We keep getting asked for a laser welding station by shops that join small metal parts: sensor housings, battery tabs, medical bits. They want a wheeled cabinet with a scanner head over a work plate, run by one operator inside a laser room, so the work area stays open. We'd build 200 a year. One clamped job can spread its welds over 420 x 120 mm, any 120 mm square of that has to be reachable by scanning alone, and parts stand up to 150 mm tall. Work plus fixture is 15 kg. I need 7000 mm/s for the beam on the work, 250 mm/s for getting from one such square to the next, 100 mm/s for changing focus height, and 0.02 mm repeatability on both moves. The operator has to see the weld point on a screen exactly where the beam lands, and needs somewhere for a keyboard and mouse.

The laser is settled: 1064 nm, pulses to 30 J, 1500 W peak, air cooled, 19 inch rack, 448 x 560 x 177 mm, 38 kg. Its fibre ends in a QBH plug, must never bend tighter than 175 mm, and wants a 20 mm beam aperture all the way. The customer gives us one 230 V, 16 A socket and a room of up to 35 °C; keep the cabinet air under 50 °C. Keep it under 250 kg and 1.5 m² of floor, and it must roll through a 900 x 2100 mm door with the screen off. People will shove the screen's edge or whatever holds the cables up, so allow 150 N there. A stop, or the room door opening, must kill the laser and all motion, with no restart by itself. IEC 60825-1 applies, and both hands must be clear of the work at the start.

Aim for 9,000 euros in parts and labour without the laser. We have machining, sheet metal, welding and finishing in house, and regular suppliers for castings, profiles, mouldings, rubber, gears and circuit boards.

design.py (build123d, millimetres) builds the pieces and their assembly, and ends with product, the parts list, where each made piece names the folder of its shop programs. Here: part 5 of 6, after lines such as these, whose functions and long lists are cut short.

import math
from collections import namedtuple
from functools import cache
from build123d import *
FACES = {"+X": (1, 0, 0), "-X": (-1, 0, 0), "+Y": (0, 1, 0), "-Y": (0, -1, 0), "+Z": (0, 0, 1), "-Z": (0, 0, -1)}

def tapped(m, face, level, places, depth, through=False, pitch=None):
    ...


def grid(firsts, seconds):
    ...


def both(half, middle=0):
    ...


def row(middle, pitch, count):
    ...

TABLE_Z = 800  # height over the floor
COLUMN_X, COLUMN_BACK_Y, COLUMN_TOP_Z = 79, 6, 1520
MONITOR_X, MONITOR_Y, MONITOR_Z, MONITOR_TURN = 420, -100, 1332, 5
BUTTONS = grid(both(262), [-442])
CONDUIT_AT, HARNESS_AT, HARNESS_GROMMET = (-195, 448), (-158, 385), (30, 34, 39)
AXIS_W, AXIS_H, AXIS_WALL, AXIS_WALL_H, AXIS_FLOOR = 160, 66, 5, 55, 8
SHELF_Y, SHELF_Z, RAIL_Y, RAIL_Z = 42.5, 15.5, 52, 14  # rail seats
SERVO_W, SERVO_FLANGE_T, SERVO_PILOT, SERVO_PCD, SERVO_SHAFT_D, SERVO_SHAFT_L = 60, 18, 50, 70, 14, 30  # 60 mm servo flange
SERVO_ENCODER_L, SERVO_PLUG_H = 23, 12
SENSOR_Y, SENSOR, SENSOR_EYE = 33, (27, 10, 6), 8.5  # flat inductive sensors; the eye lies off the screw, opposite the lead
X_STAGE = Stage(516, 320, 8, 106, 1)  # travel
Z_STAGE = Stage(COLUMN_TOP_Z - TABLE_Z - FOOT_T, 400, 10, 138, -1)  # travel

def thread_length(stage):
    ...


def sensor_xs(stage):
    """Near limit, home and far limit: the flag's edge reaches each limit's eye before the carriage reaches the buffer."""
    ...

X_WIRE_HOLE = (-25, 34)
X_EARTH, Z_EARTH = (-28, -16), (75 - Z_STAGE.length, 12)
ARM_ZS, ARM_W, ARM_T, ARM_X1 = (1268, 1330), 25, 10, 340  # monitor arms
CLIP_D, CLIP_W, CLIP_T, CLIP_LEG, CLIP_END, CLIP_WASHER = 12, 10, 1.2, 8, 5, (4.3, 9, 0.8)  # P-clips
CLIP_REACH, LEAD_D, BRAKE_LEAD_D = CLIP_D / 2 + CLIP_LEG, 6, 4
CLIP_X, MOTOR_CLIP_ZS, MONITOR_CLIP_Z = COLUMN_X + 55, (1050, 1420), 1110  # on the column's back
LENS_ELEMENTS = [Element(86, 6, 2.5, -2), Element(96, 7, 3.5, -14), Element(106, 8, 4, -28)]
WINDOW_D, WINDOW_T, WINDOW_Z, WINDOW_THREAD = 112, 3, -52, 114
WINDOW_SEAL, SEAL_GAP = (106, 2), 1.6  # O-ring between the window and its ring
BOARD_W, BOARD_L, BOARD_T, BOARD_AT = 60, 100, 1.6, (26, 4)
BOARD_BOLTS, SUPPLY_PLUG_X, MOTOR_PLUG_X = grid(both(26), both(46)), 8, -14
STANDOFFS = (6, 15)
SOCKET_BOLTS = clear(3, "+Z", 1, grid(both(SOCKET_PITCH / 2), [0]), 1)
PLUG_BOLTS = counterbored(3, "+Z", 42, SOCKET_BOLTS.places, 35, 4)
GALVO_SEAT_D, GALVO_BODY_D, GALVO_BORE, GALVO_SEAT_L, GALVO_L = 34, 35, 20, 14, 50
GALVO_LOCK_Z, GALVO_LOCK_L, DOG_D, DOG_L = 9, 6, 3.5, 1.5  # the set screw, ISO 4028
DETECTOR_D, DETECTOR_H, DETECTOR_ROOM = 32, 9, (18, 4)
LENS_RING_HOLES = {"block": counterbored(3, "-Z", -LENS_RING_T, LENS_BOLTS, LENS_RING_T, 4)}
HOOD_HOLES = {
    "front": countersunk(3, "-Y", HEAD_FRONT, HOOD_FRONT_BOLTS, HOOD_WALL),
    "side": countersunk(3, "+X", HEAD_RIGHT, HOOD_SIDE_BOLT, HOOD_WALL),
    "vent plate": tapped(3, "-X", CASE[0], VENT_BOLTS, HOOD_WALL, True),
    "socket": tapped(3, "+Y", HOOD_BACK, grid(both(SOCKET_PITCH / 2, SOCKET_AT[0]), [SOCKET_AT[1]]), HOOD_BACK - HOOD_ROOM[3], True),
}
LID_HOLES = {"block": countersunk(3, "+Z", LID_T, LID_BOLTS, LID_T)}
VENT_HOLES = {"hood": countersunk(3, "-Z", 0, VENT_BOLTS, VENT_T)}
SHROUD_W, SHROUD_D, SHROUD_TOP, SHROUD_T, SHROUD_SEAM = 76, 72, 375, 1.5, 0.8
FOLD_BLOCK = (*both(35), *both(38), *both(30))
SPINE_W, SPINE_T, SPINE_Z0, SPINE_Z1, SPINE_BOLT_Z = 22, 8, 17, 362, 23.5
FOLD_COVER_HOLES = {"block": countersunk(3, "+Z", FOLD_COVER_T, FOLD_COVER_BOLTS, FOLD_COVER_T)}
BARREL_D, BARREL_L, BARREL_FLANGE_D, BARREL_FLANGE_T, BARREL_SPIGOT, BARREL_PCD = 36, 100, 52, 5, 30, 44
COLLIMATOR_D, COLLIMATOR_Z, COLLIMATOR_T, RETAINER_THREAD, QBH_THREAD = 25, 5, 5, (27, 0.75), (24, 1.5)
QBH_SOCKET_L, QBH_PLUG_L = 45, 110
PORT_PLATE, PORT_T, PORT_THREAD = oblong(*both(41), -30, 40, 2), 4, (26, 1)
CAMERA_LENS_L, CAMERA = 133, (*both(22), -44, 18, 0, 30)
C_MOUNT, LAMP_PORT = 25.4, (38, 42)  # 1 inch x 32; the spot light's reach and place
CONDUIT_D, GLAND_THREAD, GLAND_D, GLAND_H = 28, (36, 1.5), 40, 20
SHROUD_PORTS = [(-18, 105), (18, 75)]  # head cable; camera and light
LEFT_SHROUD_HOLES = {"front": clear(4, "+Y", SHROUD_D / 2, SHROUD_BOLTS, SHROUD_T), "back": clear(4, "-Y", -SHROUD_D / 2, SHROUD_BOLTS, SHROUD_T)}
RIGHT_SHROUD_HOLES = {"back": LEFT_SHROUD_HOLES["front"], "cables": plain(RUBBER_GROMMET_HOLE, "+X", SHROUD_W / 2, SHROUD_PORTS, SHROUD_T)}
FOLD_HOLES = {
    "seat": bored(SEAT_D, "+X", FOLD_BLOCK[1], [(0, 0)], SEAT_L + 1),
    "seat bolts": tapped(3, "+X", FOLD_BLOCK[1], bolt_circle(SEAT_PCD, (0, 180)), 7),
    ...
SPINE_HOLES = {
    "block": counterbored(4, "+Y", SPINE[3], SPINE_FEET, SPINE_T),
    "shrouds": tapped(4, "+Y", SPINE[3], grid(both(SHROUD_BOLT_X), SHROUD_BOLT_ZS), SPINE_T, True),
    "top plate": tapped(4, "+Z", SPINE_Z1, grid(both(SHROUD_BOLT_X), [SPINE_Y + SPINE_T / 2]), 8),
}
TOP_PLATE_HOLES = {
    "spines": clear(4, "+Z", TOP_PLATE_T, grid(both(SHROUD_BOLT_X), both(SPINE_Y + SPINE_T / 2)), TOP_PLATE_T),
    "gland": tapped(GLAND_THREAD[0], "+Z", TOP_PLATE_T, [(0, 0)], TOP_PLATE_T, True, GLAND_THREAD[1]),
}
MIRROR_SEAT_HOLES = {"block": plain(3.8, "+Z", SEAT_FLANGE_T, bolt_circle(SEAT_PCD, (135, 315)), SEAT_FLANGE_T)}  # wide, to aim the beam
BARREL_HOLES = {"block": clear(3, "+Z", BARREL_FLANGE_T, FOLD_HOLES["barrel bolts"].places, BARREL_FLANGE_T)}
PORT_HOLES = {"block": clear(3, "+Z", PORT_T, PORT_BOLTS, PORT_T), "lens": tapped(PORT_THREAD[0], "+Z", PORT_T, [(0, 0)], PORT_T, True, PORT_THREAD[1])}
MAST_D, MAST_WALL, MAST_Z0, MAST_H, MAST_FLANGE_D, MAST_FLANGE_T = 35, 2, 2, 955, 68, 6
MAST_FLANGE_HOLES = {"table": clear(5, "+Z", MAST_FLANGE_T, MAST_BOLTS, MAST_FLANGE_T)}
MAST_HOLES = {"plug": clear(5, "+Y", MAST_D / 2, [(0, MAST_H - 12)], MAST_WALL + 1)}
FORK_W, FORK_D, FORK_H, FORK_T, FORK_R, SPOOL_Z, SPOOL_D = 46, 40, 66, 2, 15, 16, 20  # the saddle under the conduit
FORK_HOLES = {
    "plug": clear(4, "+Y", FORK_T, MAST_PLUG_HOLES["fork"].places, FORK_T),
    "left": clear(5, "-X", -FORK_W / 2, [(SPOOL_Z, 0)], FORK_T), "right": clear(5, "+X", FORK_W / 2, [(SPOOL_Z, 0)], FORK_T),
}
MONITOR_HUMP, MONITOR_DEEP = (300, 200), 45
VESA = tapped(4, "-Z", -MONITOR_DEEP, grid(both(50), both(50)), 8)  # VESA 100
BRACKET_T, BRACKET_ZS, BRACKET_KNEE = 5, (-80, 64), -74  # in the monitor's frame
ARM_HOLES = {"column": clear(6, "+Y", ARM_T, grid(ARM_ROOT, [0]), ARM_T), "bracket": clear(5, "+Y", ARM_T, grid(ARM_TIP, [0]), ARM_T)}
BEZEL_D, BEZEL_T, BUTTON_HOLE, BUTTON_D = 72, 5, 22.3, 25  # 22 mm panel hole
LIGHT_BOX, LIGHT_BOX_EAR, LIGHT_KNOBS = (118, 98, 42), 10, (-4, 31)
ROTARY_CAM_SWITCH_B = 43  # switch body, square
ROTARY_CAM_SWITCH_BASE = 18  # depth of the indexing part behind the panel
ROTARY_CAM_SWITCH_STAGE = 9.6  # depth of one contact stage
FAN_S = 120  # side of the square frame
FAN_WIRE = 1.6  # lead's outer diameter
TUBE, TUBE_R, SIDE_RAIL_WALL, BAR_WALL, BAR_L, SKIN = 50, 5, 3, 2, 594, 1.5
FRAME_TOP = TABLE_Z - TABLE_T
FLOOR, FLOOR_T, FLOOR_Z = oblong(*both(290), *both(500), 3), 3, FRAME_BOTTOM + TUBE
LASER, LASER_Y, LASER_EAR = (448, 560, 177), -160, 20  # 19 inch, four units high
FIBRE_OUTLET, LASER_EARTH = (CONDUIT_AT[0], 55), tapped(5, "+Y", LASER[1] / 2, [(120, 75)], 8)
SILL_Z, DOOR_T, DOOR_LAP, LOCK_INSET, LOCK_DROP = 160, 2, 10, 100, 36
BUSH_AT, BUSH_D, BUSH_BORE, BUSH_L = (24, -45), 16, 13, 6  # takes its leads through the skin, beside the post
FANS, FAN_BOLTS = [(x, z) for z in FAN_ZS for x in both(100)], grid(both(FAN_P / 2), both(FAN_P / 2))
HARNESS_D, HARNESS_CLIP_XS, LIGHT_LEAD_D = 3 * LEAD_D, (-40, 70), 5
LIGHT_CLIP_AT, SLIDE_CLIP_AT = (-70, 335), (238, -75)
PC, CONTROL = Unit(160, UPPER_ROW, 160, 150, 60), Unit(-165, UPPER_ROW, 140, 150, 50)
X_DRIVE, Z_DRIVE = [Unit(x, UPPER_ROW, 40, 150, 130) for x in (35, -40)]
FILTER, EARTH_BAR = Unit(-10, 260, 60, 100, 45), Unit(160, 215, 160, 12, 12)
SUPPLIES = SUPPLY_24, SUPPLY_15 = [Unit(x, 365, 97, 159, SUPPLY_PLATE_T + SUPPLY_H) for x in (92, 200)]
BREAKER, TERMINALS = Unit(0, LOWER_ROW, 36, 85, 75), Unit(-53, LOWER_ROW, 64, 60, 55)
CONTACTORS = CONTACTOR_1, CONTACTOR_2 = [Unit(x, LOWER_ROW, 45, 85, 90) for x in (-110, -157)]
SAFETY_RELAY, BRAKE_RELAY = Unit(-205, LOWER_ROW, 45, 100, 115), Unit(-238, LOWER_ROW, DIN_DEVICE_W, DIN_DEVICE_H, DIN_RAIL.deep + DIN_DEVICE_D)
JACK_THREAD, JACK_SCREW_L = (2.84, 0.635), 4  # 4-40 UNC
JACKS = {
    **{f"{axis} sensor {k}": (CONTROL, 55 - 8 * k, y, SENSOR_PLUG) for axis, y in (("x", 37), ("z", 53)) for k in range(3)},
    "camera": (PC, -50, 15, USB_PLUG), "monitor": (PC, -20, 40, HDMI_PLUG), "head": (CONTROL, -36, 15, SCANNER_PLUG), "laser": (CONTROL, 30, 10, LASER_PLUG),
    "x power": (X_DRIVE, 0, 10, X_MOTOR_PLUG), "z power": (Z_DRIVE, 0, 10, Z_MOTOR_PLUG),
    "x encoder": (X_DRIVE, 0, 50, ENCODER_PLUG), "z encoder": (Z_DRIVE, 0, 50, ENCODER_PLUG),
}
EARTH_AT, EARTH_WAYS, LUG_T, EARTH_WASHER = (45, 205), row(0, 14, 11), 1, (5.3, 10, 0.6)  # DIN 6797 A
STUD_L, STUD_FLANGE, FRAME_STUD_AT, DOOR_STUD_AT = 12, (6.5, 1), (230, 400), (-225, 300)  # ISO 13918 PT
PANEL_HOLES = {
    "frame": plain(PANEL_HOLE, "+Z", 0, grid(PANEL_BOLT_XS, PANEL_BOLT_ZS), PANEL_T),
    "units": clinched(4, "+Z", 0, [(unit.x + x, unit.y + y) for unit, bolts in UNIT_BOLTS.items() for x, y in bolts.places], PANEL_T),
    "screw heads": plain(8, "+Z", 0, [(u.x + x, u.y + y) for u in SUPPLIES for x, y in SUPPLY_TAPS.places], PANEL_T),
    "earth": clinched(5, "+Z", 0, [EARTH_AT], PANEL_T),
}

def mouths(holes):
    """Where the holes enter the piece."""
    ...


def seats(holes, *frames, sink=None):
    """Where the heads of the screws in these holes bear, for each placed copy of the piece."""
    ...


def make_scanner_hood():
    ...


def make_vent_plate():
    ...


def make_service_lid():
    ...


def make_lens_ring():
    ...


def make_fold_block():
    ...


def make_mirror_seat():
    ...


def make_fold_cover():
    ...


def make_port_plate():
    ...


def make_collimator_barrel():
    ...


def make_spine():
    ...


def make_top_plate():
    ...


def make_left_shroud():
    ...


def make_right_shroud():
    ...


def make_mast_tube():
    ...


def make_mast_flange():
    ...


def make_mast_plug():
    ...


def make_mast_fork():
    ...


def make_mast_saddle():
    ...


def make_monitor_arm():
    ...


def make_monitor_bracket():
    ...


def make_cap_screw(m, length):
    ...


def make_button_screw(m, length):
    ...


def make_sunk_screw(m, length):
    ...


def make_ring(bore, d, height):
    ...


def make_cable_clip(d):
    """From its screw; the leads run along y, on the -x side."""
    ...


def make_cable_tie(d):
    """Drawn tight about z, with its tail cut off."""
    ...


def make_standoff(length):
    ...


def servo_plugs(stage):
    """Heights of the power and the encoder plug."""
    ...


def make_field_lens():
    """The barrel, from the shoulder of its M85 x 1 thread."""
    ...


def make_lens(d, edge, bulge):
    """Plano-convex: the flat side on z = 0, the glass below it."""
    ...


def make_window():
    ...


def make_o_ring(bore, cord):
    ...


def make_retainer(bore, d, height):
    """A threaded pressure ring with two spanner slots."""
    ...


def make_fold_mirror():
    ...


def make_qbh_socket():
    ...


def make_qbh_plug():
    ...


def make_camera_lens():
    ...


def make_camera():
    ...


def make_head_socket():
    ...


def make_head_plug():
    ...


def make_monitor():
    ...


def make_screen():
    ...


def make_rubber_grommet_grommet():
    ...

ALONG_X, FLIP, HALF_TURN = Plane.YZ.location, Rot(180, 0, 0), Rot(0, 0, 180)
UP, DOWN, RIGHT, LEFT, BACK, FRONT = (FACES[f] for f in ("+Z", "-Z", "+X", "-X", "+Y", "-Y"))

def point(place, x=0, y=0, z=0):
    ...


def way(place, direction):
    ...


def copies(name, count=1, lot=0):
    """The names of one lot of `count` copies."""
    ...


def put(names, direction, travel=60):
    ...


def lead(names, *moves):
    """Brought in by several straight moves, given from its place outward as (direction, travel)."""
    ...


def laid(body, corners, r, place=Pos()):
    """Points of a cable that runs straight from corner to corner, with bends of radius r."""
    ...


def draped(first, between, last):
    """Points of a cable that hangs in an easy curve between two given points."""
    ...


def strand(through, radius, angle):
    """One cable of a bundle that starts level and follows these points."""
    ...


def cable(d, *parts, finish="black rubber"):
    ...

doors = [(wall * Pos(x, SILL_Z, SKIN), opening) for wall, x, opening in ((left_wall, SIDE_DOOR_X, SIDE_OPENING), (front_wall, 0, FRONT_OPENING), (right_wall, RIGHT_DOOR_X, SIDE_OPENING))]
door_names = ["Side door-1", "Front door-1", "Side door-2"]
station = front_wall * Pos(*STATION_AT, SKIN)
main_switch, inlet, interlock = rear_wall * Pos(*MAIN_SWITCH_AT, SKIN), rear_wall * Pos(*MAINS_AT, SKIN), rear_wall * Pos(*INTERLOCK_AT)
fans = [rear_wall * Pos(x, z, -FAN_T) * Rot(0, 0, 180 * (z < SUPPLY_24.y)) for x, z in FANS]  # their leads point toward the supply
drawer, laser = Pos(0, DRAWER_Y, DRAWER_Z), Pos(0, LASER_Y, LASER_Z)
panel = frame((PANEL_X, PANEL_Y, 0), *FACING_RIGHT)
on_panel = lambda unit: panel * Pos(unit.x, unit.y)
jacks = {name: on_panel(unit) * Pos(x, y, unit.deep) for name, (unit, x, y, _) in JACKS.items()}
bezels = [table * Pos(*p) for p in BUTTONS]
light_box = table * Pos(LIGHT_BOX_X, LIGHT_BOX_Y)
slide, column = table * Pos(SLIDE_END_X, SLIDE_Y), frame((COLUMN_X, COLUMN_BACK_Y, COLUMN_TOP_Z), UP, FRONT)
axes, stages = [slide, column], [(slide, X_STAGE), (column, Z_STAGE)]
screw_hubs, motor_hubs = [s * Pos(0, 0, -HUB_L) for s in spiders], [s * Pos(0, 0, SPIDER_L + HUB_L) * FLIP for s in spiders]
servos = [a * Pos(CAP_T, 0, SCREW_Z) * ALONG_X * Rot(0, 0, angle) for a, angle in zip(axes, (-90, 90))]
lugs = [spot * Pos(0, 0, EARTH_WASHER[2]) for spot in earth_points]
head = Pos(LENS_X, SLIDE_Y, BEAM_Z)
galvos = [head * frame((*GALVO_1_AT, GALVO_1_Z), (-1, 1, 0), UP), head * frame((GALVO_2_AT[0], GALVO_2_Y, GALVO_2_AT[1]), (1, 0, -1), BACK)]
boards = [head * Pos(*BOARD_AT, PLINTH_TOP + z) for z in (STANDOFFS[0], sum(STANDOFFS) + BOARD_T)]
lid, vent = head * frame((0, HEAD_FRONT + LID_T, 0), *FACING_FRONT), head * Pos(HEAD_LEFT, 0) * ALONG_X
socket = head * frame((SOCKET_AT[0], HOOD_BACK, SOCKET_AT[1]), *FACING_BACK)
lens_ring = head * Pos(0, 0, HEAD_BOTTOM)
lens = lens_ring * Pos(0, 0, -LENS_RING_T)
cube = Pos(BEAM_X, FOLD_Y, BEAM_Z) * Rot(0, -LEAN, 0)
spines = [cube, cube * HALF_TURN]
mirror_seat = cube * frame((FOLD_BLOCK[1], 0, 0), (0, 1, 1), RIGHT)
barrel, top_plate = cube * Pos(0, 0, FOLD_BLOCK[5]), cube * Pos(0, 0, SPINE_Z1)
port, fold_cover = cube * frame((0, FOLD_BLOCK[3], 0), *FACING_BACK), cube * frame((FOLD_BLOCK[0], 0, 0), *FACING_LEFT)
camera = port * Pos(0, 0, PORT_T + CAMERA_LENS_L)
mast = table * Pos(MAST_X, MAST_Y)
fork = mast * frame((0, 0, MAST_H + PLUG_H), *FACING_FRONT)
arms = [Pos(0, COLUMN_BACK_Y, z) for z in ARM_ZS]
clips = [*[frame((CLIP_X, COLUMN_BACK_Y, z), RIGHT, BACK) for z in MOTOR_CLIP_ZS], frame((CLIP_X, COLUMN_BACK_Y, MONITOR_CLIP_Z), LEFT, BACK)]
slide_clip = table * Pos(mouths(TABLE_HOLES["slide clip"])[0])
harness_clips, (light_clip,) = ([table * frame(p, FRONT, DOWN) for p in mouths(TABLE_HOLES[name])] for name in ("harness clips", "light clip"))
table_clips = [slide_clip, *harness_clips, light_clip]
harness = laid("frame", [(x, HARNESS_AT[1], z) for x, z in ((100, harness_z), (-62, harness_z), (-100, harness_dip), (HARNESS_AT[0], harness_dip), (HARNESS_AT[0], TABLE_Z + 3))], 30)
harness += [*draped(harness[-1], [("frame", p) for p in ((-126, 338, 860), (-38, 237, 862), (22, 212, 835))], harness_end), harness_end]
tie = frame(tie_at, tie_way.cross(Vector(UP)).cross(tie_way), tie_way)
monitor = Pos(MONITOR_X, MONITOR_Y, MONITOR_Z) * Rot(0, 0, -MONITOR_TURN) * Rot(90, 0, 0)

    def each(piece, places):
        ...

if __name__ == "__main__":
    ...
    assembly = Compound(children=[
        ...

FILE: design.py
        *each(make_standoff(STANDOFFS[0]), [boards[0] * Pos(x, y, -STANDOFFS[0]) for x, y in BOARD_BOLTS] + seats(SOCKET_BOLTS, socket)),  # Short standoff
        *each(make_standoff(STANDOFFS[1]), [boards[0] * Pos(x, y, BOARD_T) for x, y in BOARD_BOLTS]),  # Long standoff
        *each(make_button_screw(3, 6), [boards[1] * Pos(x, y, BOARD_T) for x, y in BOARD_BOLTS]),  # Board screw
        head * make_scanner_hood(),  # Scanner hood
        *each(make_sunk_screw(3, 10), seats(HOOD_HOLES["front"], head) + seats(HOOD_HOLES["side"], head)),  # Hood screw
        vent * make_vent_plate(),  # Vent plate
        *each(make_sunk_screw(3, 8), seats(VENT_HOLES["hood"], vent)),  # Vent screw
        lid * make_service_lid(),  # Service lid
        *each(make_sunk_screw(3, 8), seats(LID_HOLES["block"], lid)),  # Lid screw
        socket * make_head_socket(),  # Head socket
        socket * make_head_plug(),  # Head plug
        *each(make_cap_screw(3, 35), seats(PLUG_BOLTS, socket)),  # Jack screw
        lens_ring * make_lens_ring(),  # Lens ring
        *each(make_cap_screw(3, 12), seats(LENS_RING_HOLES["block"], lens_ring)),  # Lens ring screw
        lens * make_field_lens(),  # Field lens barrel
        lens * Pos(0, 0, LENS_ELEMENTS[0].z) * make_lens(*LENS_ELEMENTS[0][:3]),  # Upper element
        lens * Pos(0, 0, LENS_ELEMENTS[1].z) * make_lens(*LENS_ELEMENTS[1][:3]),  # Middle element
        lens * Pos(0, 0, LENS_ELEMENTS[2].z) * make_lens(*LENS_ELEMENTS[2][:3]),  # Lower element
        lens * Pos(0, 0, WINDOW_Z) * make_window(),  # Protective window
        lens * Pos(0, 0, WINDOW_Z - WINDOW_T - SEAL_GAP / 2) * make_o_ring(*WINDOW_SEAL),  # Window seal
        lens * Pos(0, 0, WINDOW_Z - WINDOW_T - SEAL_GAP) * make_retainer(WINDOW_D - 8, WINDOW_THREAD, 4),  # Window ring
        cube * make_fold_block(),  # Fold block
        *each(make_cap_screw(4, 40), seats(FOLD_HOLES["cross plate"], cube)),  # Fold block screw
        mirror_seat * make_mirror_seat(),  # Mirror seat
        mirror_seat * Pos(0, 0, -FOLD_BLOCK[1]) * make_fold_mirror(),  # Fold mirror
        *each(make_button_screw(3, 10), seats(MIRROR_SEAT_HOLES["block"], mirror_seat)),  # Seat screw
        fold_cover * make_fold_cover(),  # Fold cover
        *each(make_sunk_screw(3, 6), seats(FOLD_COVER_HOLES["block"], fold_cover)),  # Fold cover screw
        barrel * make_collimator_barrel(),  # Collimator barrel
        barrel * Pos(0, 0, COLLIMATOR_Z + COLLIMATOR_T) * make_lens(COLLIMATOR_D, COLLIMATOR_T, 1.4),  # Collimating lens
        barrel * Pos(0, 0, COLLIMATOR_Z) * make_retainer(22.5, RETAINER_THREAD[0], 4),  # Lens retainer
        *each(make_cap_screw(3, 10), seats(BARREL_HOLES["block"], barrel)),  # Barrel screw
        barrel * Pos(0, 0, BARREL_L) * make_qbh_socket(),  # Fibre socket
        barrel * Pos(0, 0, BARREL_L + QBH_SOCKET_L) * make_qbh_plug(),  # Fibre plug
        port * make_port_plate(),  # Port plate
        *each(make_cap_screw(3, 10), seats(PORT_HOLES["block"], port)),  # Port screw
        port * Pos(0, 0, PORT_T) * make_camera_lens(),  # Camera lens
        camera * make_camera(),  # Camera
        *each(make_spine(), spines),  # Spine
        *each(make_cap_screw(4, 10), seats(SPINE_HOLES["block"], *spines)),  # Spine screw
        top_plate * make_top_plate(),  # Top plate
        *each(make_button_screw(4, 16), seats(TOP_PLATE_HOLES["spines"], top_plate)),  # Top plate screw
        spines[1] * make_left_shroud(),  # Left shroud
        spines[0] * make_right_shroud(),  # Right shroud
        *each(make_button_screw(4, 8), [s for h in LEFT_SHROUD_HOLES.values() for s in seats(h, spines[1])] + seats(RIGHT_SHROUD_HOLES["back"], cube)),  # Shroud screw
        *each(make_rubber_grommet_grommet(), seats(RIGHT_SHROUD_HOLES["cables"], cube)),  # Shroud grommet
        mast * make_mast_flange(),  # Mast flange
        mast * make_mast_tube(),  # Mast tube
        *each(make_cap_screw(5, 16), seats(MAST_FLANGE_HOLES["table"], mast)),  # Mast screw
        mast * Pos(0, 0, MAST_H) * make_mast_plug(),  # Mast plug
        fork * make_mast_fork(),  # Mast fork
        fork * Pos(0, SPOOL_Z) * ALONG_X * make_mast_saddle(),  # Mast saddle
        *each(make_button_screw(4, 8), seats(FORK_HOLES["plug"], fork)),  # Fork screw
        *each(make_button_screw(5, 10), seats(FORK_HOLES["left"], fork) + seats(FORK_HOLES["right"], fork) + seats(MAST_HOLES["plug"], mast)),  # Mast head screw
        *each(make_monitor_arm(), arms),  # Monitor arm
        *each(make_cap_screw(6, 20), seats(ARM_HOLES["column"], *arms)),  # Arm screw
        Pos(0, 0, MONITOR_Z) * make_monitor_bracket(),  # Monitor bracket
        *each(make_cap_screw(5, 16), seats(ARM_HOLES["bracket"], *arms)),  # Bracket screw
        monitor * make_monitor(),  # Monitor
        monitor * make_screen(),  # Screen
        *each(make_cap_screw(4, 12), seats(VESA, monitor, sink=-BRACKET_T)),  # VESA screw
        *each(make_cable_clip(CLIP_D), [*clips, slide_clip]),  # Cable clip
        *each(make_cable_clip(HARNESS_D), harness_clips),  # Harness clip
        light_clip * make_cable_clip(LIGHT_LEAD_D),  # Lead clip
        *each(make_ring(*CLIP_WASHER), [clip * Pos(0, 0, 2 * CLIP_T) for clip in clips + table_clips]),  # Clip washer
        *each(make_button_screw(4, 10), [clip * Pos(0, 0, 2 * CLIP_T + CLIP_WASHER[2]) for clip in clips]),  # Clip screw
        *each(make_button_screw(4, 8), [clip * Pos(0, 0, 2 * CLIP_T + CLIP_WASHER[2]) for clip in table_clips]),  # Table clip screw
        tie * make_cable_tie(HARNESS_D),  # Cable tie
    ])

    # ------------------------------------------------------------ cable runs
    def terminal(unit, dx=0, dy=0):
        """A screw terminal on the face of a unit on the mounting plate."""
        return point(on_panel(unit), dx, dy, unit.deep)

    def plugged(name):
        return point(jacks[name], z=JACKS[name][-1].grip[2])

    def from_unit(socket_at, out, corners, d):
        """Straight out of a socket as far as x = out, then by these corners."""
        return laid("frame", [tuple(socket_at), (out, socket_at.Y, socket_at.Z), *corners], 3.2 * d)

    def to_conduit(socket_at, dx, level, d):
        """From a socket over the mounting plate and up into the conduit."""
        x, y = CONDUIT_AT[0] + dx, CONDUIT_AT[1]
        return from_unit(socket_at, 150, [(150, socket_at.Y, level), (x, socket_at.Y, level), (x, y, level), (x, y, FRAME_TOP)], d) + in_conduit(dx)

    def lane_wires(k, a, ax, b, bx, cores):
        """Between two units, along the lane between their rows; the cores lie one over another."""
        lane = 463 + 3.2 * k
        edge = lambda u: u.y + math.copysign(u.h / 2, lane - u.y)
        corners = [(a.x + ax, edge(a)), (a.x + ax, lane), (b.x + bx, lane), (b.x + bx, edge(b))]
        return [cable(3, laid("frame", [(*c, 7 + 9 * (k % 3) + 3 * n) for c in corners], 10, panel), finish=colour + " plastic") for n, colour in enumerate(cores)]

    LIVE, EARTH, DC, DATA, FEEDBACK = ["brown", "blue"], ["green"], ["red", "black"], ["grey"], ["orange"]
    LANE = [  # from, to and cores of each circuit on the mounting plate, 1.5 mm2
        (CONTACTOR_1, -8, CONTACTOR_2, 18, LIVE + FEEDBACK), (TERMINALS, -28, CONTACTOR_1, 8, LIVE), (SAFETY_RELAY, -12, BRAKE_RELAY, 0, DC),
        (SAFETY_RELAY, 10, CONTACTOR_2, -16, DC + FEEDBACK), (TERMINALS, 24, SUPPLY_24, -36, LIVE + EARTH), (TERMINALS, 16, SUPPLY_15, -40, EARTH),
        (SAFETY_RELAY, 18, CONTACTOR_1, 0, DC + FEEDBACK), (CONTACTOR_2, 10, SUPPLY_15, -32, LIVE), (CONTACTOR_2, 2, Z_DRIVE, -10, LIVE),
        (SUPPLY_24, 20, SAFETY_RELAY, 2, DC), (SAFETY_RELAY, -8, CONTROL, -24, DC), (TERMINALS, 8, PC, -60, LIVE + EARTH),
        (SUPPLY_24, 34, CONTROL, -12, DC), (SUPPLY_15, 30, CONTROL, 14, [*DC, "white"]), (TERMINALS, 0, X_DRIVE, -6, EARTH),
        (Z_DRIVE, -16, BRAKE_RELAY, 0, DC), (CONTROL, 30, PC, -30, DATA), (CONTACTOR_2, -6, X_DRIVE, -12, LIVE),
        (CONTROL, 46, X_DRIVE, 15, DATA), (CONTROL, 64, Z_DRIVE, 15, DATA), (TERMINALS, -20, Z_DRIVE, -4, EARTH),
    ]
    over_mast = ["frame", point(fork, 0, SPOOL_Z + (SPOOL_D + CONDUIT_D) / 2 + 1), Vector(-0.15, -1, 0).normalized()]
    conduit_foot, conduit_end = ["frame", Vector(*CONDUIT_AT, TABLE_Z + GLAND_H), UP], ["lift", point(cube, z=SHROUD_TOP), way(cube, DOWN)]
    conduit = [  # no bend is tighter than the 175 mm that the fibre bears
        ["frame", Vector(*CONDUIT_AT, FRAME_TOP), UP], conduit_foot,
        *draped(conduit_foot, [("frame", p) for p in ((-184, 470, 963), (-112, 555, 1220), (-53, 652, 1564), (-36, 587, 1748))], over_mast), over_mast,
        *draped(over_mast, [("lift", (-181, 54, 1706)), ("lift", (-215, -50, 1611))], conduit_end), conduit_end, ["lift", point(cube, z=SPINE_Z1 - GLAND_H), way(cube, DOWN)]]

    def in_conduit(dx):
        return [[body, Vector(spot) + Vector(way(cube, RIGHT) if body == "lift" else RIGHT) * dx, direction] for body, spot, direction in conduit]

    gland_z, fibre_z = SPINE_Z1 - GLAND_H, FOLD_BLOCK[5] + BARREL_L + QBH_SOCKET_L + QBH_PLUG_L
    outlet = point(laser, FIBRE_OUTLET[0], LASER[1] / 2 + 30, FIBRE_OUTLET[1])
    (head_y, head_z), (camera_y, camera_z) = SHROUD_PORTS
    plug_top = point(socket, -2, 8, 34)
    lamp_y, camera_back = FOLD_BLOCK[3] + PORT_T + LAMP_PORT[1], FOLD_BLOCK[3] + PORT_T + CAMERA_LENS_L + 15

    def harness_lead(socket_at, out, angle, between, rest, d=LEAD_D):
        """Up to the table and through its two clips, as one strand of the harness; the brake's lead is its core."""
        through = strand(harness, LEAD_D if d == LEAD_D else 0, angle)
        start = through[0][1]
        under = from_unit(socket_at, out, [(out, socket_at.Y, start.Z), (out, start.Y, start.Z), tuple(start)], LEAD_D)
        return cable(d, under, through, draped(through[-1], [("frame", p) for p in between], rest[0]), rest)

    def to_slide_motor(z, side):
        clipped = [["frame", point(slide_clip, side * LEAD_D / 2 - CLIP_REACH, y, CLIP_T + CLIP_D / 2), FRONT] for y in (10, -10)]
        return clipped + [["frame", point(servos[0], 0, SERVO_W / 2 + SERVO_PLUG_H + dy, z), FRONT] for dy in (20, 0)]

    clip_y = COLUMN_BACK_Y + CLIP_T + CLIP_D / 2
    power_plug, encoder_plug = (point(servos[1], 0, SERVO_W / 2 + SERVO_PLUG_H / 2, z) for z in servo_plugs(Z_STAGE))

    def up_column(dx, dy, top, last):
        """Up the column's back, through two clips and over the monitor arms; then by the last corners to the motor."""
        x, y, (low, high) = CLIP_X - CLIP_REACH + dx, clip_y + dy, MOTOR_CLIP_ZS
        run = [(y, low - 20), (y, ARM_ZS[0] - 70), (y + ARM_T, ARM_ZS[0] - 25), (y + ARM_T, ARM_ZS[1] + 25), (y, ARM_ZS[1] + 70), (y, top)]
        return laid("frame", [*[(x, *p) for p in run], *last], 20)

    def over_cap(dx, dy, top, plug_y):
        """Across the motor cap and up the motor's side, into its power plug."""
        x, y, z = power_plug + Vector(2, plug_y, -10)
        return up_column(dx, dy, top, [(x, y, top), (x, y, z)])

    def to_monitor(x, side, between):
        clipped = [["frame", Vector(CLIP_X + CLIP_REACH + side * LEAD_D / 2, clip_y, z), UP] for z in both(15, MONITOR_CLIP_Z)]
        plug = [["frame", point(monitor, x, -MONITOR_HUMP[1] / 2 - dy, -31), UP] for dy in (25, 0)]
        return [*clipped, *draped(clipped[1], [("frame", p) for p in between], plug[0]), *plug]

    def on_bar(k):
        return terminal(EARTH_BAR, EARTH_WAYS[k])

    def earth_lead(k, lug, out, corners):
        """From one way of the earth bar by these corners to a lug."""
        tail = [tuple(point(lugs[lug], 0, y, 2.6)) for y in (35, 18)]
        return cable(3.5, from_unit(on_bar(k), out, [*corners, *tail], 3.5), finish="green plastic")

    def earth_behind(k, lug, x, corners):
        """The same, but first along the floor under the mounting plate, as far as x."""
        return earth_lead(k, lug, 68, [*on_floor((68, on_bar(k).Y), (x, on_bar(k).Y)), *corners])

    def on_floor(*spots):
        return [(x, y, FLOOR_Z + FLOOR_T + 3.6) for x, y in spots]

    def sensor_lead(k, axis, stage):
        """Along the foot of the rail seat, through the table, to the control module."""
        x, z, lane = sensor_xs(stage)[k], AXIS_FLOOR + 5.6 - 2.2 * k, SHELF_Y - 2.2
        go = 1 if stage is X_STAGE else -1
        start = [(x + go * SENSOR[0] / 2, SENSOR_Y, AXIS_FLOOR + 3), (x + go * 20, SENSOR_Y, AXIS_FLOOR + 3), (x + go * 34, lane, z)]
        socket_at = plugged(f"{'x' if stage is X_STAGE else 'z'} sensor {k}")
        if stage is X_STAGE:
            hole = (X_WIRE_HOLE[0] + 2, X_WIRE_HOLE[1] + 2.4 * (k - 1))
            inside = [(-46, lane, z), (*hole, z), (*hole, 3 * k - 35)]
            out = 140 - 3 * k
            below = [(out, -160, TABLE_Z + inside[-1][2]), (out, -160, socket_at.Z)]
        else:
            inside = [(22 - stage.length, lane, z), (4 - stage.length, 36, z + 5)]
            drop, out = point(axis, *inside[-1]), 130
            below = [(drop.X, drop.Y, 749 + 3 * k), (out, socket_at.Y, 749 + 3 * k)]
        corners = [*[tuple(point(axis, *c)) for c in start + inside], *below, (out, socket_at.Y, socket_at.Z), tuple(socket_at)]
        return cable(2, laid("frame", corners, 7))

    def to_front(k, y, z, corners, d):
        """From the upper row of the safety relay's terminals, slanting up over the laser."""
        out = 172 + 6 * k
        return cable(d, from_unit(terminal(SAFETY_RELAY, row(0, 7, 6)[k], 12), out, [(out, y, z), *corners], d))

    def button_lead(k):
        return to_front(4 + k, -160, 750, [(*BUTTONS[k], 750), tuple(point(bezels[k], z=BEZEL_T - 32))], 4)

    def station_lead(k, high, end):
        """Under the drawer, through the bush, and along the station's wall to a terminal."""
        dx, dy = grid(both(2), both(2))[k]
        x, y = BUSH_AT[0] + dx, BUSH_AT[1] + dy
        bush, across = point(station, x, y), -250 - 5 * k
        inside = [tuple(point(station, *c)) for c in ((x, y, high), (x, *end[1:]), end)]
        return to_front(k, across + 50, bush.Z, [(172 + 6 * k, across, bush.Z), (bush.X, across, bush.Z), *inside], 3.5)

    def laser_lead(socket_at, out, d, *over):
        rear = point(laser, out, LASER[1] / 2, 50)
        corners = [(out, y, z) for y, z in (*over, (rear.Y + 60, over[-1][1] if over else socket_at.Z), (rear.Y + 60, rear.Z))]
        return cable(d, from_unit(socket_at, out, [*corners, tuple(rear)], d))

    lead_r, lead_z = DETECTOR_D / 2, GALVO_L + 3  # where a scanner motor's lead leaves its detector

    def board_lead(k, x, corners, straight=7):
        """By these corners of the head, and straight into a header at the edge of a board."""
        header = [point(boards[k], x, BOARD_L / 2 + out, BOARD_T + 4) for out in (straight, 0)]
        return cable(3, laid("lift", [tuple(p) for p in (*[point(head, *c) for c in corners], *header)], 10))

    def fan_wire(k, n, colour):
        socket_at, tail = terminal(SUPPLY_24, 30, 74 - 6 * k - 3 * (n == k % 2)), point(fans[k], (n - 0.5) * FAN_WIRE, -FAN_S / 2 - 12, FAN_WIRE / 2)
        corners = [(84, tail.Y, socket_at.Z), (tail.X, tail.Y, socket_at.Z), tuple(tail)]
        return cable(FAN_WIRE, from_unit(socket_at, 84, corners, 2), finish=colour + " plastic")

    light_rear = [point(light_box, x, LIGHT_BOX[1] / 2, 26) for x in (30, 48)]
    light_holes = [(HARNESS_AT[0] - 11.5, HARNESS_AT[1] + 3), (HARNESS_AT[0] - 10.5, HARNESS_AT[1] - 5)]
    light_mains, light_y, light_z = terminal(TERMINALS, -18, 12), LIGHT_CLIP_AT[1], FRAME_TOP - CLIP_T - LIGHT_LEAD_D / 2
    main_in, main_out = (point(main_switch, x, 0, -SKIN - ROTARY_CAM_SWITCH_BASE - ROTARY_CAM_SWITCH_STAGE / 2) for x in both(ROTARY_CAM_SWITCH_B / 2))  # each between two terminals
    cord_end = point(inlet, z=-30)  # the sheath ends here
    filter_in, filter_out, earth_terminal = terminal(FILTER, 15, 30), terminal(FILTER, -15, 15), terminal(TERMINALS, 26, -12)
    slide_hole, column_hole = point(slide, X_EARTH[0], X_WIRE_HOLE[1] + 1, AXIS_FLOOR + 3.2), point(column, 14 - Z_STAGE.length, 31.5, 17)  # each body's earth lead turns down here

    def cord_core(n, colour):
        """Live or neutral, from the cord up the rear wall into the main switch."""
        x, y, z = cord_end + Vector(2, 0, 2 - 4 * n)
        out, level = main_in.X + 25 + 5 * n, both(ROTARY_CAM_SWITCH_B / 4, main_in.Z)[n]
        corners = [(x, y, z), (x, y - 25 - 5 * n, z), (x, y - 25 - 5 * n, 280), (out, main_in.Y, 480), (out, main_in.Y, level), (main_in.X - 4.5, main_in.Y, level)]
        return cable(3.5, laid("frame", corners, 12), finish=colour + " plastic")

    # ------------------------------------------------------------ order of assembly
    def axis_steps(k, name):
        """Rails, screw, sensors and carriage; then the far end; then cover, motor cap and motor."""
        axis, stage = stages[k]
        up, near, far, side = (way(axis, d) for d in (UP, RIGHT, LEFT, BACK))
        mine = lambda piece, count=1: copies(piece, count, k)
        bearing = lambda n: [f"Fixed bearing inner-{2 * k + n}", f"Fixed bearing outer-{2 * k + n}"]
        rail_screws = copies("Rail screw", 2 * (X_STAGE.rail_holes + Z_STAGE.rail_holes))
        far_end = [
            [{"group": "end cap", "steps": [{"put": ["End cap-1"]}, put(mine("Cover pin", 2), near, 15)]}, put("@end cap", far, 30), put(copies("Cap screw", 4, 2), far, 20)],
            [put(copies("Gusset", 2), BACK, 30), put(copies("Gusset screw", 4), up, 80),
             {"group": "foot", "steps": [{"put": ["Column foot-1"]}, put(mine("Cover pin", 2), near, 15)]}, put("@foot", far, 30), put(copies("Foot screw", 8), far, 30)],
        ][k]
        return [
            {"put": [f"{name} body-1"]}, put(mine("Support dowel", 4), up),
            put(copies(f"{name} rail", 2), up), put(rail_screws[2 * X_STAGE.rail_holes:] if k else rail_screws[:2 * X_STAGE.rail_holes], up),
            put(mine("Limit sensor", 3), up), put(mine("Sensor screw", 3), up), *earth_steps(k + 4, up, f"Earth screw-{k + 4}"),
            {"group": f"{name} screw", "steps": [
                {"put": [f"{name} ball screw-1", f"{name} ball nut-1"]}, put(mine("Nut housing"), near, 480), put(mine("Flange screw", 6), far, 250),
                put(mine("Sensor flag"), side, 20), put(mine("Flag screw", 2), side, 25),
                put(mine("Fixed block"), near, 80), put(bearing(1), near), put(bearing(2), near), put(mine("Bearing cap"), near), put(mine("Bearing cap screw", 4), near),
                put(mine("Bearing spacer"), near), *[put(nut, near) for nut in mine("Bearing nut", 2)],
                put(mine("Screw hub"), near, 20), put(mine("Hub screw"), way(screw_hubs[k], BACK), 30),
                put(mine("Tail bearing inner") + mine("Tail bearing outer"), far, 20), put(mine("Circlip"), far, 10), put(mine("Tail block"), far, 30), put(mine("Buffer", 3)[1:], near, 20)]},
            put(f"@{name} screw", up, 80), put(mine("Support screw", 6) + mine("Toe screw", 2), up, 80), put(mine("Rail block", 4), near, 520),
            put(mine("Carriage"), up), put(mine("Block screw", 16), up), put(mine("Housing screw", 4), up), put(mine("Plate dowel", 2), up, 15),
            *far_end, lead(f"{name} cover-1", (near, 10), (up, 40)),
            {"group": f"{name} cap", "steps": [{"put": mine("Motor cap")}, put(mine("Buffer", 3)[0], far, 20)]},
            put(f"@{name} cap", near, 30), put(mine("Cap screw", 4) + mine("Cover screw", 2), near, 20),
            {"group": f"{name} motor", "steps": [{"put": [f"{name} motor-1", f"{name} rotor-1"]}, put(mine("Motor hub"), far, 20), put(f"Hub screw-{k + 3}", way(motor_hubs[k], BACK), 40), put(mine("Coupling spider"), far, 20)]},
            put(f"@{name} motor", near), put(mine("Motor screw", 4), near, 160),
        ]

    def galvo_steps(k, glass):
        rear, nose = way(galvos[k], UP), way(galvos[k], DOWN)
        mine = lambda piece, count=1: copies(piece, count, k)
        bearing = lambda n: [f"Galvo bearing inner-{2 * k + n}", f"Galvo bearing outer-{2 * k + n}"]
        stubs, bells, pins = mine("Stub shaft", 2), mine("Galvo bell", 2), mine("Bell dowel", 2)
        return [
            {"put": mine("Galvo sleeve")}, put(pins[0], nose, 10), put(pins[1], rear, 10), put(bells[0], nose, 10), put(mine("Stop pad", 2), nose, 10), put(mine("Galvo coil"), rear),
            {"group": f"rotor {k + 1}", "steps": [{"put": mine("Galvo magnet")}, put(stubs[0], nose, 10), put(stubs[1], rear, 10), put(bearing(1), nose, 15), put(bearing(2), rear, 15)]},
            put(f"@rotor {k + 1}", rear), put(mine("Wave washer"), rear, 15), put(bells[1], rear, 15), put(mine("Lead grommet", 2), rear, 10),
            put(mine("Detector vane"), rear, 10), put(mine("Position detector"), rear, 10), put(mine("Detector screw", 2), rear, 20),
            put(mine("Mirror mount"), nose, 10), put(mine("Stop pin"), way(galvos[k], LEFT), 30), put(glass, nose, 10),
        ]

    def earth_steps(n, direction, fastener):
        return [put(name, direction, 20) for name in (f"Earth washer-{n}", f"Earth lug-{n}", fastener)]

    def fan_steps(k):
        mine = lambda piece, count=1: copies(piece, count, k)
        return [
            put(mine("Fan") + mine("Fan rotor") + mine("Fan leads"), FRONT), put(mine("Filter holder"), BACK, 20), put(mine("Fan screw", 4), BACK, 45),
            *[lead(mine("Fan nut", 4)[n::2], (FRONT, 12), (out, 20), (FRONT, 50), (UP, TABLE_Z + 100 - FANS[k][1])) for n, out in enumerate((DOWN, UP))],
            put(mine("Filter mat"), BACK, 30), put(mine("Filter grille"), BACK, 20),
        ]

    def door_steps(k):
        """The lower catches hook over the sill, and the door swings in until the upper ones stand under the lintel."""
        place, name = doors[k][0], f"door {k + 1}"
        out, inward = way(place, UP), way(place, DOWN)
        return [
            {"group": name, "steps": [{"put": [door_names[k]]}, put(copies("Door catch", 4, k), inward, 20), put(f"Earth stud-{k + 1}", inward, 20),
                                      put(copies("Lock barrel", 2, k), out, 30), put(copies("Lock nut", 2, k), inward, 30), *earth_steps(k + 6, inward, f"Stud nut-{k + 1}")]},
            lead(f"@{name}", (UP, 13), (out, 40)) | {"turn": {"at": point(place, y=-DOOR_LAP), "axis": way(place, RIGHT), "angle": 1.5}},
            lead(copies("Lock cam", 2, k), (inward, 30), (BACK, 70), (inward, 50), (UP, 320)),
        ]

    cube_up, cube_down, cube_right, cube_left = (way(cube, d) for d in (UP, DOWN, RIGHT, LEFT))
    cross_bars, posts = copies("Frame bar", 6), copies("Frame bar", 10)[6:]
    switchgear = ["Breaker-1", *copies("Contactor", 2), "Safety relay-1", "Terminal block-1"]
    unit_nuts = [*copies("Unit nut", len(PANEL_HOLES["units"].places)), "Earth nut-1"]
    rail_nuts = [[*copies("Floor nut", 2, k), f"Floor nut-{k + 5}"] for k in (0, 1)]
    unit_plugs = [*copies("Lead plug", 6), *[f"{name} plug-1" for name in ("Camera", "Monitor", "Scanner", "Laser", "Slide power", "Column power")], *copies("Encoder plug", 2)]
    order = [
        {"put": [cross_bars[1]]}, put("Bottom rail-1", LEFT), put("Bottom rail-2", RIGHT), put([cross_bars[0], cross_bars[2]], UP), put(copies("Caster pad", 4), DOWN, 20),
        {"group": "floor", "steps": [{"put": ["Floor plate-1"]}, put("Earth stud-4", UP, 20), *[step for k in (0, 1) for step in (
            {"group": f"laser rail {k + 1}", "steps": [{"put": [f"Laser rail-{k + 1}"]}, put(rail_nuts[k], DOWN, 20)]}, put(f"@laser rail {k + 1}", UP, 20))]]}, put("@floor", UP),
        put(posts, UP), put(copies("Side rail", 2), UP), put(cross_bars[3:], UP), put(copies("Plate post", 2), UP, 460),
        *[step for k, out in enumerate((LEFT, RIGHT)) for step in (
            {"group": f"hanger {k + 1}", "steps": [{"put": [f"Drawer hanger-{k + 1}"]}, put(copies("Hanger nut", 2, k), out, 30)]}, put(f"@hanger {k + 1}", DOWN, 70))],
        put("Left skin-1", LEFT), put("Right skin-1", RIGHT), put("Front skin-1", FRONT), put("Rear skin-1", BACK), put("Mouse shelf-1", RIGHT), put(copies("Station stud", 2), FRONT, 20),
        put(copies("Table nut", 6), UP, 30), put(copies("Mounting nut", 4), RIGHT, 420), *earth_steps(9, UP, "Stud nut-4"),
        *[put([f"Caster-{n}", f"Caster wheel-{n}", f"Caster foot-{n}"], DOWN, 20) for n in (1, 2, 3, 4)], put(copies("Caster screw", 16), DOWN, 100),
        put("Laser source-1", FRONT, 700), put(copies("Laser screw", 6), UP, 30), *earth_steps(3, BACK, "Earth screw-3"),
        *[step for k in range(len(FANS)) for step in fan_steps(k)],
        put(["Mains gland-1", "Gland seal-1", "Gland cap-1"], BACK, 30), put("Mains plug-1", BACK, 30),
        *[lead(names, (FRONT, 110), (RIGHT, 350)) for names in ("Main contacts-1", "Gland nut-1", ["Interlock socket-1", "Interlock insert-1", "Interlock pins-1"])],
        put(["Main switch-1", "Main knob-1"], BACK, 30), put([*copies("Switch screw", 4), "Interlock nut-1"], BACK, 30),
        {"group": "mounting plate", "steps": [
            {"put": ["Mounting plate-1"]}, put(unit_nuts, LEFT, 10), *earth_steps(1, RIGHT, "Earth screw-1"),
            put(["Industrial PC-1", "Control module-1", "Servo drive-1", "Servo drive-2", "Mains filter-1", "DIN rail-1", "Earth bar-1"], RIGHT, 20), put(copies("Unit screw", 14), RIGHT, 150),
            *[step for k, name in enumerate(("Control supply", "Scanner supply")) for step in (
                {"group": name, "steps": [{"put": [f"{name}-1"]}, put(f"Supply plate-{k + 1}", LEFT, 20), put(copies("Supply screw", 4, k), LEFT, 20)]}, put(f"@{name}", RIGHT, 150))],
            put(copies("Supply plate screw", 4), RIGHT, 150), put(switchgear, RIGHT, 150), put("Brake relay-1", FRONT, 50), put(copies("Coding key", 2), RIGHT, 20), put(unit_plugs, RIGHT, 150)]},
        lead("@mounting plate", (RIGHT, 10), (FRONT, 8), (RIGHT, 450)), put(copies("Mounting washer", 4), RIGHT, 420), put(copies("Mounting screw", 4), RIGHT, 420),
        {"group": "station base", "steps": [{"put": ["Station base-1"]}, put("Emission lamp-1", UP, 50), lead("Lamp ring-1", (DOWN, 50), (FRONT, 50))]},
        put("@station base", FRONT, 30), put(copies("Station nut", 2), FRONT, 50),
        {"group": "station cover", "steps": [
            {"put": ["Station cover-1"]}, put(["Emergency stop-1", "Stop head-1"], FRONT, 30), put(["Key switch-1", "Key lock-1"], FRONT, 30), put(["Reset switch-1", "Reset button-1"], FRONT, 30),
            *[put([f"{name} {part}-1" for name in ("Stop", "Key", "Reset")], BACK, 50) for part in ("ring", "contacts")]]}, put("@station cover", FRONT, 60),
        *[step for k in range(len(doors)) for step in door_steps(k)],
        *[step for k, inward in enumerate((RIGHT, LEFT)) for step in (put([f"Runner channel-{k + 1}", f"Runner bar-{k + 1}"], inward, 30), put(copies("Runner screw", 2, k), inward, 30))],
        {"group": "drawer", "steps": [{"put": ["Drawer-1"]}, put("Drawer front-1", FRONT), put(copies("Keyboard ledge", 2), UP, 100), put("Keyboard-1", UP, 100)]}, put("@drawer", FRONT, 350),
        put(copies("Drawer screw", 2), RIGHT, 20), put(copies("Drawer screw", 2, 1), LEFT, 20),
        {"group": "table", "steps": [{"put": ["Table top-1"]}, *earth_steps(2, DOWN, "Earth screw-2"), put([*copies("Harness clip", 2), "Lead clip-1"], DOWN, 20),
                                     put(copies("Clip washer", 7)[4:], DOWN, 30), put(copies("Table clip screw", 4)[1:], DOWN, 30)]},
        put("@table", UP), put(copies("Table screw", 6), UP, 30),
        *[step for k in (0, 1) for step in (
            {"group": f"button {k + 1}", "steps": [{"put": [f"Button bezel-{k + 1}"]}, put(f"Start button-{k + 1}", UP), put(f"Panel nut-{k + 1}", DOWN)]}, put(f"@button {k + 1}", UP), put(copies("Bezel screw", 2, k), UP, 20))],
        put(["Light controller-1", *copies("Light knob", 2)], UP), put(copies("Light box screw", 4), UP), put(["Table grommet-1", "Conduit gland-1"], UP, 30),
    ]
    slide_steps = axis_steps(0, "Slide")
    order += [
        put("Slide body-1", UP), put(copies("Slide screw", 6), UP, 80), *slide_steps[1:], put("Fixture plate-1", UP), put(copies("Plate screw", 4), UP, 30),
        {"group": "column", "steps": axis_steps(1, "Column")}, put("@column", UP), put(copies("Column bolt", 4), UP, 40), put(copies("Foot dowel", 2), UP, 40),
        {"group": "bracket", "steps": [
            {"put": ["Bracket web-1"]}, put(copies("Bracket dowel", 2), BACK, 15), put(copies("Bracket dowel", 2, 1), FRONT, 15), put("Lift plate-1", BACK, 20), put(copies("Web screw", 3), BACK, 30),
            put("Bracket pad-1", FRONT, 20), put(copies("Web screw", 3, 1), FRONT, 30), put(copies("Bracket dowel", 2, 2), FRONT, 15)]},
        put("@bracket", FRONT), put(copies("Plate screw", 4, 1), FRONT, 80),
        {"group": "head", "steps": [
            {"put": ["Scanner block-1"]},
            {"group": "galvo 1", "steps": galvo_steps(0, "First mirror-1")}, put("@galvo 1", UP, 70), put("Galvo set screw-1", LEFT, 20),
            {"group": "galvo 2", "steps": galvo_steps(1, "Second mirror-1")}, put("@galvo 2", BACK, 120), put("Galvo set screw-2", DOWN, 20),
            put(copies("Short standoff", 4), UP, 20), put("Driver board-1", UP), put(copies("Long standoff", 4), UP), put("Driver board-2", UP), put(copies("Board screw", 4), UP, 20),
            put("Scanner hood-1", UP), put(copies("Hood screw", 2), FRONT, 20), put("Hood screw-3", RIGHT, 20), put("Vent plate-1", LEFT, 20), put(copies("Vent screw", 2), LEFT, 20),
            put("Head socket-1", BACK, 20), put(copies("Short standoff", 2, 2), BACK, 20), put("Service lid-1", FRONT, 20), put(copies("Lid screw", 4), FRONT, 20),
            put("Lens ring-1", DOWN, 20), put(copies("Lens ring screw", 4), DOWN, 20),
            put(["Field lens barrel-1", "Upper element-1", "Middle element-1", "Lower element-1", "Protective window-1", "Window seal-1", "Window ring-1"], DOWN, 20),
            put(copies("Head dowel", 2), BACK, 15), {"group": "cross plate", "steps": [{"put": ["Cross plate-1"]}, put("Blanking screw-1", FRONT, 20)]},
            put("@cross plate", BACK, 20), put(copies("Head screw", 6), BACK, 30), put(copies("Head dowel", 2, 1), BACK, 15),
            {"group": "collimator", "steps": [
                {"put": ["Fold block-1"]},
                {"group": "fold mirror", "steps": [{"put": ["Mirror seat-1"]}, put("Fold mirror-1", way(mirror_seat, BACK), 30)]}, put("@fold mirror", cube_right), put(copies("Seat screw", 2), cube_right, 20),
                put("Fold cover-1", cube_left, 20), put(copies("Fold cover screw", 4), cube_left, 20),
                {"group": "barrel", "steps": [{"put": ["Collimator barrel-1"]}, put("Collimating lens-1", cube_down, 20), put("Lens retainer-1", cube_down, 20)]},
                put("@barrel", cube_up, 20), put(copies("Barrel screw", 4), cube_up, 120), put(["Fibre socket-1", "Fibre plug-1"], cube_up, 20),
                put("Spine-1", BACK, 20), put(copies("Spine screw", 2), BACK, 20), put("Spine-2", FRONT, 20), put(copies("Spine screw", 2, 1), FRONT, 20),
                {"group": "top plate", "steps": [{"put": ["Top plate-1"]}, put("Conduit gland-2", cube_down, 20)]}, put("@top plate", cube_up, 30), put(copies("Top plate screw", 4), cube_up, 30),
                put("Left shroud-1", cube_left), put(copies("Shroud screw", 3), FRONT, 20), put(copies("Shroud screw", 3, 1), BACK, 20),
                put("Right shroud-1", cube_right), put(copies("Shroud screw", 3, 2), BACK, 20), put(copies("Shroud grommet", 2), cube_right, 10)]},
            put("@collimator", BACK, 20), put(copies("Fold block screw", 4), BACK, 100), put("Port plate-1", BACK, 20), put(copies("Port screw", 4), BACK, 20),
            put("Camera lens-1", BACK, 20), put("Camera-1", BACK, 20), put("Head plug-1", BACK, 20), put(copies("Jack screw", 2), BACK, 50)]},
        put("@head", FRONT, 280), put(copies("Cross plate screw", 5), FRONT, 40),
        {"group": "mast", "steps": [{"put": ["Mast flange-1"]}, put("Mast tube-1", UP, 20)]}, put("@mast", UP), put(copies("Mast screw", 4), UP, 30),
        put("Mast plug-1", UP, 40), put("Mast head screw-3", BACK, 20), put("Mast fork-1", UP, 20), put(copies("Fork screw", 2), UP, 80),
        put("Mast saddle-1", UP, 80), put("Mast head screw-1", LEFT, 20), put("Mast head screw-2", RIGHT, 20),
        put(copies("Monitor arm", 2), BACK, 20), put(copies("Arm screw", 4), BACK, 30), put("Monitor bracket-1", FRONT, 20), put(copies("Bracket screw", 4), BACK, 30),
        put(["Monitor-1", "Screen-1"], way(monitor, UP), 320), put(copies("VESA screw", 4), way(monitor, DOWN), 20),
        *[put(copies(name, 3), BACK, 20) for name in ("Cable clip", "Clip washer", "Clip screw")],
        *[put(name, UP, 20) for name in ("Cable clip-4", "Clip washer-4", "Table clip screw-1")], {"put": ["Cable tie-1"], "in_place": "tied"},
    ]

    # ------------------------------------------------------------ pieces
    def made(material, finish, *names):
        return {name: {"folder": name.lower().replace(" ", "_"), "material": material, "finish": finish} for name in names}

    def standard(size, *names):
        return {name: {"bought": size, "finish": "stainless steel"} for name in names}

    def bought(name, material, finish, grams, *threads):
        return {"bought": name, "material": material, "finish": finish, "grams": grams} | ({"threads": list(threads)} if threads else {})

    def thread(male, d, pitch, z0, z1):
        return {"male": male, "d": d, "pitch": pitch, "from": [0, 0, z0], "to": [0, 0, z1]}

    def taps(holes):
        return [{"male": False, "d": holes.d, "pitch": holes.pitch, "from": p, "to": Vector(p) - Vector(FACES[holes.face]) * holes.depth} for p in mouths(holes)]

    def jack_threads(kind, x=0, y=0, z=0):
        places = grid(both(kind.screws / 2, x), [y]) if kind.screws else []
        return taps(tapped(JACK_THREAD[0], "+Z", z, places, JACK_SCREW_L, pitch=JACK_THREAD[1]))

    def jack_nuts(unit):
        return [t for owner, x, y, kind in JACKS.values() if owner == unit for t in jack_threads(kind, x, y, unit.deep)]

    def d_sub(ways, kind, grams):
        return bought(f"D-sub {ways} cable plug with hood and two jack screws", "ABS", "grey plastic", grams, *[t | {"male": True} for t in jack_threads(kind)])

    ALUMINIUM, WHITE, SILVER = "aluminium 6061-T6", "#e4e8e6 paint", "#dfe2e5 anodised aluminium"
    RAIL_SET, COUPLING, CASTER, CAM_LOCK = "profile rail and carriage 15, standard, accuracy class H, 11.4 kN", "jaw coupling 30 x 35, clamp hubs 10 and 14, 7.4 N m", "levelling caster 60F, plate 73, 250 kg", "cam lock 19 x 16, cranked cam 45"
    X_SCREW, Z_SCREW = (f"ball screw and nut 16 x 5, thread {thread_length(s):g} long, 13.5 kN" for s in (X_STAGE, Z_STAGE))
    X_SCREW += ", nut preloaded by oversize balls"
    THRUST_PAIR = "angular contact ball bearing 7001, 12 x 28 x 8, sealed, of a pair matched back to back (DB), light preload"
    X_SERVO = "AC servo motor 60 mm, 230 V 400 W, 1.27 N m, 3000 rpm, 17-bit encoder"
    Z_SERVO = X_SERVO + ", 24 V spring brake"
    GALVO_KIT, DETECTOR = "frameless limited-angle motor, 2-pole magnet 10 x 30 and saddle coils, 15 V, 0.05 N m/A", "optical angle detector with butterfly vane and two winding terminals"
    F_THETA, RUNNER = "F-theta lens 254 mm, 1064 nm, fused silica, for a 20 mm beam, M85 x 1, with protective window", "ball-bearing drawer slide 35 x 300, 12.7 thick, opens 210, hold-in detent, tapped M4, 25 kg"
    E_STOP, KEY_SWITCH = "emergency stop button 22 mm, 40 mm head, twist release, 2 NC", "panel key switch 22 mm, 2 positions, maintained, 1 NO"
    MAIN_SWITCH, INTERLOCK = "rotary cam switch 16 A, 2 positions 0-1, 2-pole, plate 48 x 48", "GX aviation connector, 12 mm panel socket, 6 pins, 125 V, 3 A"
    MONITOR, LIGHT_CONTROLLER, QBH = "19 inch LCD monitor, 230 V 20 W, VESA 100", "2-channel LED light controller, 230 V in, 24 V 20 W out", "QBH fibre connector, bayonet socket and plug"
    MAINS_GLAND, FAN = "cable gland M20 x 1.5, cable 7 to 13 mm, nylon, IP68", "axial fan 120 x 120 x 38, 24 V, 185 m3/h"
    LAMP, RESET = "signal lamp 22 mm with buzzer, LED, 24 V AC/DC, red, screw terminals", "industrial push button 22 mm, momentary, flush, 1 NO"
    STATION_BOX, FAN_FILTER = "push-button enclosure 70 x 200 x 65, four 22 mm holes, rear cable bush", "fan filter 120 with finger guard, G3 mat and clip-on grille"
    SERVO_DRIVE = "AC servo drive 230 V 400 W, 2.8 A, 8.4 A peak, with brake output"
    pieces = {
        **made("mild steel S235", WHITE, "Side rail", "Bottom rail", "Frame bar", "Plate post", "Caster pad", "Floor plate", "Door catch", "Mast flange", "Mast tube"),
        **made("steel DC01", WHITE, "Front skin", "Rear skin", "Left skin", "Right skin", "Side door", "Front door", "Drawer", "Drawer front", "Drawer hanger", "Mouse shelf",
               "Laser rail", "Keyboard ledge"),
        **made("structural steel S355", WHITE, "Mast fork"),
        **made("mild steel S235", "black paint", "Monitor bracket"),
        **made("steel DC01", "zinc steel", "Sensor flag"),
        **made("galvanised steel DX51D", "zinc steel", "Mounting plate"),
        **made("aluminium 6063-T6", SILVER, "Slide body", "Column body", "Slide cover", "Column cover"),
        **made(ALUMINIUM, "#b4bac0 anodised aluminium", "Table top"),
        **made(ALUMINIUM, "#a3182f anodised aluminium", "Motor cap", "End cap"),
        **made(ALUMINIUM, "#c9a23c anodised aluminium", "Button bezel"),
        **made(ALUMINIUM, SILVER, "Carriage", "Nut housing", "Fixed block", "Tail block", "Bearing cap", "Fixture plate", "Lift plate", "Column foot", "Gusset", "Bracket web", "Bracket pad", "Cross plate",
               "Scanner block", "Scanner hood", "Vent plate", "Service lid", "Fold block", "Port plate", "Spine", "Mast plug", "Monitor arm"),
        **made(ALUMINIUM, "black anodised aluminium", "Lens ring", "Galvo bell", "Mirror mount", "Mirror seat", "Collimator barrel", "Top plate", "Mast saddle"),
        **made("aluminium 5052-H32", "aluminium", "Supply plate"),
        **made("aluminium 5052-H32", "#565d66 anodised aluminium", "Left shroud", "Right shroud", "Fold cover"),
        **made("rubber NBR", "black rubber", "Stop pad"),
        **made("free-cutting steel 11SMnPb30", "blackened steel", "Galvo sleeve", "Bearing spacer"),
        **made("stainless steel 303", "stainless steel", "Stub shaft"),
        **made("FR4", "green plastic", "Driver board"),
        # Screws in the two axes and in the head are set with medium threadlocker.
        **standard("ISO4762 M2x10", "Detector screw"),
        **standard("ISO4762 M3x10", "Cover screw", "Barrel screw", "Port screw"),
        **standard("ISO4762 M3x12", "Bearing cap screw", "Hub screw", "Lens ring screw"),
        **standard("ISO4762 M3x35", "Jack screw"),
        **standard("ISO4762 M4x10", "Spine screw"),
        **standard("ISO4762 M4x12", "Cap screw", "VESA screw"),
        **standard("ISO4762 M4x16", "Rail screw"),
        **standard("ISO4762 M4x20", "Block screw"),
        **standard("ISO4762 M4x40", "Fold block screw"),
        **standard("ISO4762 M5x12", "Housing screw"),
        **standard("ISO4762 M5x16", "Plate screw", "Head screw", "Mast screw", "Bracket screw", "Toe screw"),
        **standard("ISO4762 M5x20", "Flange screw"),
        **standard("ISO4762 M5x25", "Motor screw"),
        **standard("ISO4762 M5x40", "Support screw"),
        **standard("ISO4762 M6x12", "Caster screw", "Laser screw"),
        **standard("ISO4762 M6x14", "Web screw"),
        **standard("ISO4762 M6x16", "Slide screw"),
        **standard("ISO4762 M6x20", "Gusset screw", "Foot screw", "Cross plate screw", "Arm screw"),
        **standard("ISO4762 M8x16", "Column bolt"),
        **standard("ISO7380 M3x6", "Supply screw", "Flag screw", "Board screw"),
        **standard("ISO7380 M3x10", "Light box screw", "Seat screw"),
        **standard("ISO7380 M4x6", "Runner screw", "Drawer screw", "Blanking screw"),
        **standard("ISO7380 M4x8", "Shroud screw", "Fork screw", "Unit screw", "Table clip screw"),
        **standard("ISO7380 M4x10", "Supply plate screw", "Clip screw"),
        **standard("ISO7380 M4x12", "Switch screw"),
        **standard("ISO7380 M4x16", "Top plate screw", "Fan screw"),
        **standard("ISO7380 M5x8", "Earth screw"),
        **standard("ISO7380 M5x10", "Mast head screw"),
        **standard("ISO7380 M6x20", "Mounting screw"),
        **standard("ISO7380 M8x25", "Table screw"),
        **standard("ISO10642 M3x6", "Fold cover screw"),
        **standard("ISO10642 M3x8", "Vent screw", "Lid screw"),
        **standard("ISO10642 M3x10", "Hood screw"),
        **standard("ISO10642 M3x12", "Bezel screw", "Sensor screw"),
        **standard("ISO4035 M12x1", "Bearing nut"),
        **standard("ISO4032 M5", "Stud nut", "Station nut"),
        **standard("ISO10511 M4", "Fan nut"),
        **standard("ISO7089 M4", "Clip washer"),
        **standard("CLINCH M4", "Unit nut", "Hanger nut"),
        **standard("CLINCH M5", "Earth nut"),
        **standard("CLINCH M6", "Floor nut"),
        **standard("ISO2338 2x6", "Bell dowel"),
        **standard("ISO2338 2x18", "Stop pin"),
        **standard("ISO2338 3x10", "Cover pin"),
        **standard("ISO2338 4x10", "Support dowel", "Plate dowel", "Bracket dowel", "Head dowel"),
        **standard("ISO2338 6x20", "Foot dowel"),
        **standard("BEARING 6000", "Tail bearing inner", "Tail bearing outer"),
        **standard("BEARING 695", "Galvo bearing inner", "Galvo bearing outer"),
        "Fixed bearing inner": bought(THRUST_PAIR, "bearing steel", "ground steel", 7),
        "Fixed bearing outer": bought(THRUST_PAIR, "bearing steel", "ground steel", 15),
        "Wave washer": bought("bearing preload wave washer 12.8 x 10.6, free height 1.1", "spring steel", "blackened steel", 0.1) | {"flexible": True},
        "Circlip": bought("shaft circlip DIN 471 10 x 1", "spring steel", "blackened steel", 0.4) | {"flexible": True},
        "Table nut": bought("blind rivet nut M8, reduced head, sheet 0.5-3, steel", "steel", "zinc steel", 5.3, thread(False, 8, 1.25, -9, -17)),
        "Mounting nut": bought("blind rivet nut M6, reduced head, sheet 0.5-3, steel", "steel", "zinc steel", 3.4, thread(False, 6, 1, -8, -14.5)),
        **dict.fromkeys(("Earth stud", "Station stud"), bought("weld stud M5 x 12, ISO 13918 PT, steel 4.8, copper plated", "mild steel S235", "copper", 1.6, thread(True, 5, 0.8, 2, STUD_L))),
        "Galvo set screw": bought("set screw with dog point, ISO 4028 M5 x 6", "stainless steel", "stainless steel", 0.6, thread(True, 5, 0.8, 0, DOG_L - GALVO_LOCK_L)),
        "Mounting washer": bought("heavy washer DIN 7349 M6, 6.4 x 17 x 3", "steel", "zinc steel", 4.6),
        **{name: bought(f"nylon P-clip {d} mm, 10 wide, M4, black", "PA6", "black plastic", grams) | {"flexible": True}
           for name, d, grams in (("Cable clip", CLIP_D, 1), ("Harness clip", HARNESS_D, 1.4), ("Lead clip", LIGHT_LEAD_D, 0.6))},
        "Cable tie": bought("cable tie 4.8 x 120, nylon, black", "PA66", "black plastic", 0.7),
        "Short standoff": bought("hexagon standoff M3 x 6, male-female", "brass", "nickel", 1.4, thread(True, 3, 0.5, 0, -6), thread(False, 3, 0.5, 6, 1)),
